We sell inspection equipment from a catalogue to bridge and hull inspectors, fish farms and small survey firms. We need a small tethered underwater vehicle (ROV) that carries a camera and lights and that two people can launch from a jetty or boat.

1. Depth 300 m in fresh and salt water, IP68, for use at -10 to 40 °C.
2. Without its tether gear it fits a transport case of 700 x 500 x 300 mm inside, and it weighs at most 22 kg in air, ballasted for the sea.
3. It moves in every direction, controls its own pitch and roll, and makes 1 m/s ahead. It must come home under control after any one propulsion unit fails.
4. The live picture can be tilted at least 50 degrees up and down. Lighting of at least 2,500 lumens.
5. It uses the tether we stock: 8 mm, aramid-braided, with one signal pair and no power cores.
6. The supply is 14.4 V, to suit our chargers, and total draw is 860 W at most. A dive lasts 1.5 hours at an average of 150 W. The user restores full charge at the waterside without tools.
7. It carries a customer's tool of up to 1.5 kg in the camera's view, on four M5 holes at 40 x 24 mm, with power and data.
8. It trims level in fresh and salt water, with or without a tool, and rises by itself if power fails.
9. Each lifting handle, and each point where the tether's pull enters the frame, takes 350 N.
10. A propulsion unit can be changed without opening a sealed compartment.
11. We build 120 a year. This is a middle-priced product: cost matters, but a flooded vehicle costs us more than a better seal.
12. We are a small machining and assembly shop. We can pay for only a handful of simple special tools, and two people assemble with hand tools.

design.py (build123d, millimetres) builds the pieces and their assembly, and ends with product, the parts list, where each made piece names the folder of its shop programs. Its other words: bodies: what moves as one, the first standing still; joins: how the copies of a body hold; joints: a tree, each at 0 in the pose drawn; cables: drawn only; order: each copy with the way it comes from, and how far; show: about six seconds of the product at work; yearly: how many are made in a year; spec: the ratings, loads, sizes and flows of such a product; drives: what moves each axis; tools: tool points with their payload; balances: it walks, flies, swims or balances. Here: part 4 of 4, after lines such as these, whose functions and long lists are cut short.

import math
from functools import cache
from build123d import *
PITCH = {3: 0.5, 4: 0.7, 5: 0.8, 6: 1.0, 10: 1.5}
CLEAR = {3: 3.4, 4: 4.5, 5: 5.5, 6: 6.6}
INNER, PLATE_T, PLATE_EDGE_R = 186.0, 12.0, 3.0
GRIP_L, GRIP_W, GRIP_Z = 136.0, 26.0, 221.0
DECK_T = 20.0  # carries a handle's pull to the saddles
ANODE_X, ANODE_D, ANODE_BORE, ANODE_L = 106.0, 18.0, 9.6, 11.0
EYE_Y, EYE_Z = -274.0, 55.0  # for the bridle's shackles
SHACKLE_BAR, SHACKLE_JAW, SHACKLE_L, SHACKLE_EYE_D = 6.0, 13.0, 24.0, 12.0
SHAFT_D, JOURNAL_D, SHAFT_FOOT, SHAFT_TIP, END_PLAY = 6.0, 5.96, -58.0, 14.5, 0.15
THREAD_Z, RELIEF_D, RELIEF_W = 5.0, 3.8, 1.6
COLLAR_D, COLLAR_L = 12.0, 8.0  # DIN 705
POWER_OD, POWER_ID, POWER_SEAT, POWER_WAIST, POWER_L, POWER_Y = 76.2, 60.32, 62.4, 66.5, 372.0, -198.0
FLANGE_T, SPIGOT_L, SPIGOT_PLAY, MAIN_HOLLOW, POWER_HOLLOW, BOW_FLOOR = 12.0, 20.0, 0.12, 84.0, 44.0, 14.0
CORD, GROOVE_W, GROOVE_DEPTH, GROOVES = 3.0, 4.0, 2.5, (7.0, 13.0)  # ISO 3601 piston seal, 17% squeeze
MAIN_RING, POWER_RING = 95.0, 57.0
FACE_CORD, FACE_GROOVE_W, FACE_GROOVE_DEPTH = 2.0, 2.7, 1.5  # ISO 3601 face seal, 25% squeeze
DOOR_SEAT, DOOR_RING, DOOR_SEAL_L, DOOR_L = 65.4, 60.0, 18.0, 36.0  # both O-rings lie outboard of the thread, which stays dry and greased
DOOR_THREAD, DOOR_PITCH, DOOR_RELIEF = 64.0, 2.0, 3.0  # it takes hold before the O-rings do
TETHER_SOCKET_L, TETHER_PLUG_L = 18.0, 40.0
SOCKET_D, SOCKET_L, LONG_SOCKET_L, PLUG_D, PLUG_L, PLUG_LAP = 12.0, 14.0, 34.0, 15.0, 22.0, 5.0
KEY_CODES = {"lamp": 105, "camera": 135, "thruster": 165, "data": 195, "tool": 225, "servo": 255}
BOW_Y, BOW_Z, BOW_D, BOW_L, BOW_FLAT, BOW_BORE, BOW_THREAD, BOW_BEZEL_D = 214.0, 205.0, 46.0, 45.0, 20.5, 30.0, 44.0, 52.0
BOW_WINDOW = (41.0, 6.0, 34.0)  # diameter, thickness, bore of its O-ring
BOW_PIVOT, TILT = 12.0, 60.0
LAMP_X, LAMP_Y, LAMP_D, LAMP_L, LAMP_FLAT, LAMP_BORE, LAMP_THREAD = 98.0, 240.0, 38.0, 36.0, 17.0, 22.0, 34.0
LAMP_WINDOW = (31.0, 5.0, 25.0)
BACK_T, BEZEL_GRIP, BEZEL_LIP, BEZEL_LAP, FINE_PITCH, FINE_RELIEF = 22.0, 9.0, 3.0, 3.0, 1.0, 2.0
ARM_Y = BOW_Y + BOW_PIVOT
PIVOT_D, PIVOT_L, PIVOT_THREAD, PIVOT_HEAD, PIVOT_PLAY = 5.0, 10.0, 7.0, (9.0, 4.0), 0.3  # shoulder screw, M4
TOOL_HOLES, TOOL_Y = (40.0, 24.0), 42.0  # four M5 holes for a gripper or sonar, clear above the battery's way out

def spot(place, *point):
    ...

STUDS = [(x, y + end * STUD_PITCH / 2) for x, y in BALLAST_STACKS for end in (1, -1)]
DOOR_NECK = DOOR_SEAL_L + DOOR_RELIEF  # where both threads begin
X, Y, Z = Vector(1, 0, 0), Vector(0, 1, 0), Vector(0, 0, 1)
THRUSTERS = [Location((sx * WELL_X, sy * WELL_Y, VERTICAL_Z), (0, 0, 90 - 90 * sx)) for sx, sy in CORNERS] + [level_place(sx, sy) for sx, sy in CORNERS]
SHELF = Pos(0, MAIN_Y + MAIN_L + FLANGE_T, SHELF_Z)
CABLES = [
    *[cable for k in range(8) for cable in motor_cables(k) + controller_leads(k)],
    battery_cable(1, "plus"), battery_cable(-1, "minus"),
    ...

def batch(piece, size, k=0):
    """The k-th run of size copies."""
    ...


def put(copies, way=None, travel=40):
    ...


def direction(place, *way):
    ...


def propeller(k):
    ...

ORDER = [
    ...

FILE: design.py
    put([*batch("Ferrule", 4), "Tether grip-1", "Snap hook-1"], -Y, 60), put("Tether plug-1", -Y, 80),
]


# ================================================================ product
def made(folder, material, finish, **more):
    return {"folder": folder, "material": material, "finish": finish, **more}


def bought(name, material, finish, grams, *threads):
    return {"bought": name, "material": material, "finish": finish, "grams": grams, **({"threads": list(threads)} if threads else {})}


def stainless(name):
    return {"bought": name, "material": "stainless steel 316", "finish": "stainless steel"}


def bulkhead_socket(kind, poles, length=SOCKET_L):
    name = f"keyed underwater bulkhead socket M10, {length:g} long, {poles}, key at {KEY_CODES[kind]} degrees, with face O-ring and leads, 300 m"
    return bought(name, "aluminium", ANODISED, 8 if length == SOCKET_L else 13, PORT_THREAD, thread(True, SOCKET_D, [0, 0, length - PLUG_LAP - 2], [0, 0, length], FINE_PITCH))


def connector(piece, kind, poles, length=SOCKET_L):
    """A keyed bulkhead socket of the stern cap and its plug."""
    name = f"keyed underwater plug with 13 mm hexagon locking sleeve, {poles}, key at {KEY_CODES[kind]} degrees, moulded on its cable"
    return {f"{piece} socket": bulkhead_socket(kind, poles, length), f"{piece} plug": bought(name, "acetal (POM)", PLASTIC, 6, PLUG_THREAD)}


def nitrile(inside, cord):
    return {"bought": f"ORING {inside:g}x{cord:g}", "material": "rubber NBR", "finish": "black rubber"}


def thread(male, d, start, end, pitch=None):
    return {"male": male, "d": d, "pitch": pitch or PITCH[d], "from": start, "to": end}


ALUMINIUM, SHEET, STEEL = "aluminium 6061-T6", "aluminium 5052-H32", "stainless steel 316"
ANODISED, PLASTIC = "black anodised", "black plastic"
PORT_THREAD = thread(True, 10, [0, 0, 0], [0, 0, -FLANGE_T])
PLUG_THREAD = thread(False, SOCKET_D, [0, 0, -PLUG_LAP], [0, 0, 0], FINE_PITCH)
MOTOR = "frameless flooded outrunner motor 2820, 300 KV, 14.4 V 250 W, 0.35 N m, potted, sensorless"
TILT_SERVO = "underwater servo, standard size, oil-filled, 300 m, metal gears, potentiometer, 5 V, 0.6 N m, with moulded cable"
SWITCH = "solid-state battery switch 100 A with 80 A fuse, current sensor, coaxial blind-mate plug and two 10 mm2 leads, potted"
SHACKLE = "D shackle 6 mm with screw pin, stainless A4, 250 kg"
RPM = 3300


def spin(*shares):
    return {f"propeller {k + 1}": 360 * turns * (1, -1)[k % 2] for k, turns in enumerate(shares)}


product = {
    "name": "Tethered underwater inspection ROV",
    "yearly": 120,
    "pieces": {
        # Rigid closed-cell polyurethane of FOAM_DENSITY, under a primed, sprayed skin: 2.3 kg, for which the ballast is set
        "Float": made("float", "foam", "#f5b915 paint"),
        "Float sleeve": made("float_sleeve", "acetal (POM)", "#f5b915 plastic"),
        "Side plate": made("side_plate", "HDPE", PLASTIC),
        "Deck": made("deck", "HDPE", PLASTIC),
        "Bottom plate": made("bottom_plate", "HDPE", PLASTIC),
        "Corner bracket": made("corner_bracket", ALUMINIUM, ANODISED),
        "Stern rod": made("stern_rod", ALUMINIUM, ANODISED),
        "Ballast plate": made("ballast_plate", STEEL, "black paint"),
        "Keel saddle": made("keel_saddle", "acetal (POM)", PLASTIC),
        "Middle saddle": made("middle_saddle", "acetal (POM)", PLASTIC),
        "Saddle cap": made("saddle_cap", "acetal (POM)", PLASTIC),
        "Tube peg": made("tube_peg", "acetal (POM)", PLASTIC),
        "Nozzle": made("nozzle", "PC", PLASTIC),
        "Motor base": made("motor_base", "PC", PLASTIC),
        "Nose cone": made("nose_cone", "PC", PLASTIC),
        "Right propeller": made("right_propeller", "PBT-GF30", "#8a7654 plastic"),
        "Left propeller": made("left_propeller", "PBT-GF30", "#8a7654 plastic"),
        "Shaft": made("shaft", STEEL, "stainless steel", threads=[thread(True, 5, [0, 0, THREAD_Z + RELIEF_W], [0, 0, SHAFT_TIP])]),
        "Rotor cap": made("rotor_cap", ALUMINIUM, ANODISED),
        "Electronics tube": made("electronics_tube", ALUMINIUM, ANODISED),
        "Stern cap": made("stern_cap", ALUMINIUM, ANODISED),
        "Bow cap": made("bow_cap", ALUMINIUM, ANODISED),

        "Power tube": made("power_tube", ALUMINIUM, ANODISED, threads=[thread(False, DOOR_THREAD, [0, 0, POWER_L - DOOR_NECK], [0, 0, POWER_L - DOOR_L], DOOR_PITCH)]),
        "Power cap": made("power_cap", ALUMINIUM, ANODISED),
        "Battery door": made("battery_door", ALUMINIUM, ANODISED, threads=[thread(True, DOOR_THREAD, [0, 0, -DOOR_NECK], [0, 0, -DOOR_L], DOOR_PITCH)]),
        "Battery pad": made("battery_pad", "foam", "dark grey foam"),
        "Tray": made("tray", SHEET, "aluminium"),
        "Controller strap": made("controller_strap", SHEET, "aluminium"),
        "Power board": made("power_board", "FR4", "green plastic"),
        "Control board": made("control_board", "FR4", "green plastic"),
        "Tray disc": made("tray_disc", "PETG", PLASTIC),
        "Bow camera body": made("bow_camera_body", ALUMINIUM, ANODISED, threads=[thread(True, BOW_THREAD, [0, 0, BOW_L - 7.5], [0, 0, BOW_L], FINE_PITCH)]),
        "Bow camera bezel": made("bow_camera_bezel", ALUMINIUM, ANODISED, threads=[thread(False, BOW_THREAD, [0, 0, 0], [0, 0, BEZEL_GRIP], FINE_PITCH)]),
        "Starboard bow arm": made("starboard_bow_arm", SHEET, ANODISED),
        "Port bow arm": made("port_bow_arm", SHEET, ANODISED),
        "Tool shelf": made("tool_shelf", SHEET, ANODISED),
        "Lamp body": made("lamp_body", ALUMINIUM, ANODISED, threads=[thread(True, LAMP_THREAD, [0, 0, LAMP_L - 7.5], [0, 0, LAMP_L], FINE_PITCH)]),
        "Lamp bezel": made("lamp_bezel", ALUMINIUM, ANODISED, threads=[thread(False, LAMP_THREAD, [0, 0, 0], [0, 0, BEZEL_GRIP], FINE_PITCH)]),

        "Motor stator": bought(MOTOR, "electrical steel and copper in epoxy", "dark green plastic", 62),
        "Motor rotor": bought(MOTOR, "epoxy-coated steel and neodymium", "black paint", 43),
        "Bush": bought("flanged plain bush 6 x 8 x 6, flange 12, water-lubricated polymer", "acetal (POM)", "white plastic", 0.3),
        "Shaft collar": bought("set collar DIN 705 A 6, stainless A4", STEEL, "stainless steel", 5, thread(False, 4, [COLLAR_D / 2, 0, 0], [SHAFT_D / 2, 0, 0])),
        "Speed controller": bought("reversing brushless speed controller 30 A, 7 to 26 V, with heat spreader and XT30 plug", "FR4", "blue plastic", 11),
        "Thermal pad": bought("soft thermal pad 72 x 19 x 2, self-adhesive, 3 W/mK", "silicone", "light grey rubber", 7),
        "Wall pad": bought("soft thermal pad 29 x 19 x 2, self-adhesive, with a slip film on its outer face, 3 W/mK", "silicone", "light grey rubber", 3),
        "Lamp thermal pad": bought("thermal pad ring 21 x 9 x 1.5, die-cut, 3 W/mK", "silicone", "light grey rubber", 1),
        "Camera thermal pad": bought("thermal pad ring 29 x 9 x 1.5, die-cut with a hole for the dowel, 3 W/mK", "silicone", "light grey rubber", 2),
        "Computer": bought("single-board computer 85 x 56, 5 V 6 W, with heat sink", "FR4", "green plastic", 58),
        "Tether modem": bought("two-wire Ethernet tether modem, 7 to 28 V 2 W", "FR4", "blue plastic", 18),
        "Leak probe": bought("self-adhesive sponge leak sensor probe", "FR4", "light blue plastic", 0.5),
        "Leak strip": bought("self-adhesive leak sensing strip 6 x 2 x 300, two gold-plated electrodes, with 200 mm lead and plug", "FR4", "light blue plastic", 6),
        "Tilt servo case": bought(TILT_SERVO, "aluminium", ANODISED, 68),
        "Tilt servo output": bought(TILT_SERVO, STEEL, "stainless steel", 3),
        "Servo horn": bought("disc horn 21 mm for a 25-tooth spline, hard anodised", "aluminium", ANODISED, 2.3),
        "Pivot spacer": bought("spacer sleeve 10 x 5.2 x 5", "acetal (POM)", PLASTIC, 0.4),
        "Pivot bush": bought("flanged plain bush 5 x 7 x 4, flange 11, water-lubricated polymer", "acetal (POM)", "white plastic", 0.2),
        "Bow camera module": bought("USB low-light bullet camera 30 x 22 with 4 mm locating hole, 5 V 1 W", "aluminium", "black paint", 30),
        "Bow camera window": bought("toughened glass disc 41 x 6", "glass", "clear", 20),
        "LED module": bought("LED module 1500 lm, 10 to 18 V 15 W, with dimming driver, thermal fold-back from 60 C and reflector", "aluminium", "chrome", 9),
        "Lamp window": bought("toughened glass disc 31 x 5", "glass", "clear", 9),
        "Battery": bought("lithium-ion battery pack 4S6P, 14.4 V 18 Ah, 90 A, with protection board, thermistor and coaxial socket", "lithium-ion cells", "blue plastic", 1220),
        "Fused battery switch": bought(SWITCH, "epoxy", "dark grey plastic", 110),
        "Battery pin": bought(SWITCH, "brass", "gold", 6),
        "Battery sleeve": bought(SWITCH, "brass", "gold", 15),
        "Cable tie": bought("cable tie 3.6 x 150, weatherproof", "PA6", PLASTIC, 0.6),
        "Cable clip": bought("nylon P-clip 3.5 mm, 10 wide, M4, black", "PA6", PLASTIC, 0.5),
        **connector("Thruster", "thruster", "3 poles, 20 A"), "Long thruster socket": bulkhead_socket("thruster", "3 poles, 20 A", LONG_SOCKET_L),
        **connector("Lamp", "lamp", "3 poles, 5 A"), **connector("Camera", "camera", "4 poles, 5 A"), **connector("Servo", "servo", "3 poles, 5 A"),
        **connector("Data", "data", "6 poles, 5 A", LONG_SOCKET_L), "Tool socket": bulkhead_socket("tool", "6 poles, 5 A", LONG_SOCKET_L),
        "Blanking plug": bought("blanking plug with 13 mm hexagon locking sleeve for the 6-pole socket", "acetal (POM)", PLASTIC, 3, PLUG_THREAD),
        "Main switch": bought("sealed rotary switch M10, 300 m, 24 V 1 A", "aluminium", "#c8503c paint", 14, PORT_THREAD),
        "Power penetrator": bought("cable gland penetrator M10 for 6.5 mm cable, with face O-ring, 300 m", "aluminium", ANODISED, 7, PORT_THREAD),
        "Signal penetrator": bought("cable gland penetrator M10 for 4 mm cable, with face O-ring, 300 m", "aluminium", ANODISED, 7, PORT_THREAD),
        "Camera penetrator": bought("cable gland penetrator M10 for 4 mm cable, with face O-ring, 300 m, red", "aluminium", "#b8402e paint", 7, PORT_THREAD),
        "Depth sensor": bought("pressure and temperature sensor M10, 30 bar, I2C, 3.3 V", "aluminium", ANODISED, 8, PORT_THREAD),
        "Vent plug": bought("vacuum-test and pressure-relief vent plug M10, with O-rings", "aluminium", "#c8503c paint", 13, PORT_THREAD),
        "Tether socket": bought("wet-mate bulkhead connector M10, 2 poles, with face O-ring", STEEL, "stainless steel", 20, PORT_THREAD,
                                thread(True, 12, [0, 0, 6], [0, 0, TETHER_SOCKET_L], FINE_PITCH)),
        "Tether plug": bought("wet-mate in-line plug, 2 poles, with locking sleeve", "acetal (POM)", PLASTIC, 14, thread(False, 12, [0, 0, -10], [0, 0, 0], FINE_PITCH)),
        "Anode": bought("zinc collar anode for a 3/8 inch rod, 18 x 11", "zinc", "zinc", 14, thread(False, 4, [ANODE_D / 2, 0, 0], [ANODE_BORE / 2, 0, 0])),
        "Housing anode": bought("zinc button anode 16 x 12 for an M4 screw", "zinc", "zinc", 14),
        "Shackle": bought(SHACKLE, STEEL, "stainless steel", 20, thread(False, 6, [-SHACKLE_JAW / 2, 0, 0], [-SHACKLE_JAW / 2 - SHACKLE_BAR, 0, 0])),
        "Shackle pin": bought(SHACKLE, STEEL, "stainless steel", 8, thread(True, 6, [0, 0, 1 - SHACKLE_JAW - SHACKLE_BAR], [0, 0, -SHACKLE_JAW - 2 * SHACKLE_BAR])),
        "Ferrule": bought("swaged ferrule for 3 mm wire rope, stainless A4", STEEL, "stainless steel", 2.6),
        "Snap hook": bought("snap hook DIN 5299 C 50 x 5, stainless A4, 100 kg", STEEL, "stainless steel", 17),
        "Tether grip": bought("moulded strain relief with wire eye for 8 mm aramid tether, 150 kg", "TPU", "black rubber", 9),
        "Cross dowel": bought("cross dowel barrel nut M5, 10 x 20, slotted, stainless A4", STEEL, "stainless steel", 11,
                              thread(False, 5, [-5, 0, -DECK_T / 2], [5, 0, -DECK_T / 2])),
        "Propeller nut": bought("self-locking dome nut DIN 986 M5, nylon insert, stainless A4", STEEL, "stainless steel", 2, thread(False, 5, [0, 0, 0], [0, 0, 8])),
        "Thruster washer": bought("large washer ISO 7093 M3, 9 x 0.8, stainless A4, black oxide", STEEL, "blackened steel", 0.4),
        "Spring washer": bought("spring lock washer M5, DIN 127 B, stainless A4", STEEL, "stainless steel", 0.4),
        "Wide washer": bought("large washer ISO 7093 M5, 15 x 1, stainless A4, black oxide", STEEL, "blackened steel", 1.2),
        "Pivot screw, nylon patch": bought("shoulder screw 5 x 10, M4, stainless A4", STEEL, "stainless steel", 4, thread(True, 4, [0, 0, 0], [0, 0, -PIVOT_THREAD])),
        **{piece: stainless(name) | {"finish": "blackened steel"} for piece, name in {
            "Ballast nut": "DIN466 M5", "Clip standoff": "STANDOFF M4x16", "Clip washer": "ISO7089 M4", "Clip screw, thread lock": "ISO7380 M4x10"}.items()},
        "Main O-ring": nitrile(MAIN_RING, CORD), "Power O-ring": nitrile(POWER_RING, CORD), "Door O-ring": nitrile(DOOR_RING, CORD),
        "Bow camera O-ring": nitrile(BOW_WINDOW[2], FACE_CORD), "Lamp O-ring": nitrile(LAMP_WINDOW[2], FACE_CORD),
        **{piece: stainless(name) for name, pieces in {
            "ISO7380 M6x40": ["Float screw, nylon patch"], "ISO7380 M5x55": ["Keel screw", "Ballast screw, thread lock"], "ISO7380 M5x45": ["Saddle screw"],
            "ISO7380 M5x30": ["Deck screw, thread lock"], "ISO7380 M5x20": ["Corner screw, thread lock"], "ISO7380 M5x12": ["Foot screw, thread lock"], "ISO7380 M5x10": ["Shelf screw, thread lock"],
            "ISO7380 M4x20": ["Rod screw, thread lock"], "ISO7380 M4x16": ["Lamp screw, thread lock"], "ISO7380 M4x10": ["Bow arm screw, thread lock"],
            "ISO7380 M3x18": ["Thruster screw, nylon patch"], "ISO7380 M3x8": ["Horn screw, thread lock"], "ISO4762 M4x12": ["Housing anode screw"],
            "ISO4762 M3x35": ["Strap screw"], "ISO4762 M3x25": ["Cap screw"], "ISO4762 M3x12": ["Servo screw"], "ISO4762 M3x10": ["Disc screw, nylon patch"],
            "ISO4762 M3x8": ["Tray screw, thread lock", "Board screw", "Switch unit screw, thread lock"], "ISO4762 M2.5x8": ["Computer screw"],
            "ISO4026 M4x4": ["Set screw, nylon patch", "Anode screw"], "TAPPING 2.2x9.5": ["Arm screw", "Cone screw"],
            "ISO10511 M3": ["Strap nut", "Servo nut"], "ISO7089 M5": ["Propeller washer"], "ISO2338 4x10": ["Camera dowel"],
            "STANDOFF M3x8": ["Standoff"], "STANDOFF M2.5x8": ["Computer standoff"], "CLINCH M3": ["Clinch nut"],
            "INSERT M3x5": ["Pad insert"], "INSERT M4x8": ["Deck insert"], "INSERT M5x6": ["Stud insert"]}.items() for piece in pieces},
    },
    "bodies": {
        "frame": ["Bottom plate-1"],
        **{f"rotor {n}": [*[f"{piece}-{n}" for piece in ("Shaft", "Rotor cap", "Motor rotor", "Shaft collar", "Set screw, nylon patch", "Propeller washer", "Propeller nut")],
                          propeller(n - 1)] for n in range(1, 9)},
        "camera": [*[f"Bow camera {piece}-1" for piece in ("body", "module", "O-ring", "window", "bezel")], "Camera penetrator-1", "Camera dowel-1", "Camera thermal pad-1",
                   "Tilt servo output-1", "Servo horn-1", *batch("Horn screw, thread lock", 2), "Pivot spacer-1", "Pivot screw, nylon patch-1"],
    },
    "joins": [
        *[join for n in range(1, 9) for join in (
            [f"Motor stator-{n}", f"Motor base-{n}", "glue"], [f"Rotor cap-{n}", f"Shaft-{n}", "press"], [f"Motor rotor-{n}", f"Rotor cap-{n}", "glue"],
            *[[copy, f"Motor base-{n}", "press"] for copy in batch("Bush", 2, n - 1)])],
        ["Battery pad-1", "Fused battery switch-1", "glue"], ["Battery pad-2", "Battery-1", "glue"],
        ["Leak probe-1", "Stern cap-1", "glue"], ["Leak strip-1", "Power tube-1", "glue"], *[[copy, "Controller strap-1", "glue"] for copy in batch("Wall pad", 2)],
        ["Servo horn-1", "Tilt servo output-1", "press"], ["Pivot bush-1", "Starboard bow arm-1", "press"], ["Camera dowel-1", "Bow camera body-1", "press"],
        *[[f"Thermal pad-{n}", f"Controller strap-{n}", "glue"] for n in (1, 2)],
        # the standoffs and nuts are clinched, and the knurled inserts are heat-set
        *[[copy, "Tray-1", "press"] for copy in batch("Standoff", 12) + batch("Computer standoff", 4) + batch("Clinch nut", 2)],
        ["Clip standoff-1", "Starboard bow arm-1", "press"],  # set with jointing compound, which keeps the water out of the joint
        *[[copy, f"Nozzle-{k + 1}", "press"] for k in range(8) for copy in batch("Pad insert", 4, k)],
        *[[copy, f"Deck-{k + 1}", "press"] for k in range(2) for copy in batch("Deck insert", 2, k)],
        *[[copy, "Bottom plate-1", "press"] for copy in batch("Stud insert", len(STUDS))],
    ],
    "joints": [
        *[{"name": f"propeller {k + 1}", "type": "hinge", "on": "frame", "moves": f"rotor {k + 1}", "at": list(spot(place, 0, 0, 0)),
           "axis": list(direction(place, 0, 0, 1))} for k, place in enumerate(THRUSTERS)],
        {"name": "camera tilt", "type": "hinge", "on": "frame", "moves": "camera", "at": [0, ARM_Y, BOW_Z], "axis": [1, 0, 0], "range": [-TILT, TILT]},
    ],
    "drives": [
        *[{"joint": f"propeller {n}", "by": [f"Motor stator-{n}", f"Motor rotor-{n}"], "rated": 0.35, "peak": 0.5, "speed": 6 * RPM,
           "brake": False} for n in range(1, 9)],
        {"joint": "camera tilt", "by": ["Tilt servo case-1", "Tilt servo output-1"], "rated": 0.2, "peak": 0.6, "speed": 60, "brake": False},
    ],
    "tools": [{"on": "Tool shelf-1", "at": list(spot(SHELF, 0, TOOL_Y, 0)), "payload_kg": 1.5}],
    "balances": True,  # it swims
    "cables": CABLES,
    "order": ORDER,
    "show": [
        {"move": spin(-3, -3, -3, -3, 0, 0, 0, 0), "light": True, "seconds": 1.5, "steady": True},
        {"move": spin(-4, -4, -4, -4, -3, -3, 3, 3) | {"camera tilt": -TILT}, "seconds": 1.5, "steady": True},
        {"move": spin(-5, -5, -5, -5, -6, 0, 0, 6) | {"camera tilt": TILT}, "seconds": 1.5, "steady": True},
        {"move": spin(0, 0, 0, 0, -6, 0, 0, 6) | {"camera tilt": 0}, "seconds": 1.5, "steady": True},
    ],
    "spec": {"grams": 18700,
             "volts": 14.4, "watts": 860, "ip": 68, "depth_m": 300, "use": "underwater, salt water, outdoor", "celsius": [-10, 40],
             # nearly twice its weight on one handle, and on each wire of the bridle when it is hauled out by the tether
             "loads": [{"on": "Side plate-1", "newtons": 350, "way": [0, 0, 1], "at": [INNER + PLATE_T / 2, 0, GRIP_Z + GRIP_W / 2]},
                       {"on": "Side plate-1", "newtons": 350, "way": [-0.85, -0.53, 0], "at": [INNER + PLATE_T / 2, EYE_Y - CLEAR[6] / 2, EYE_Z]}]},
}
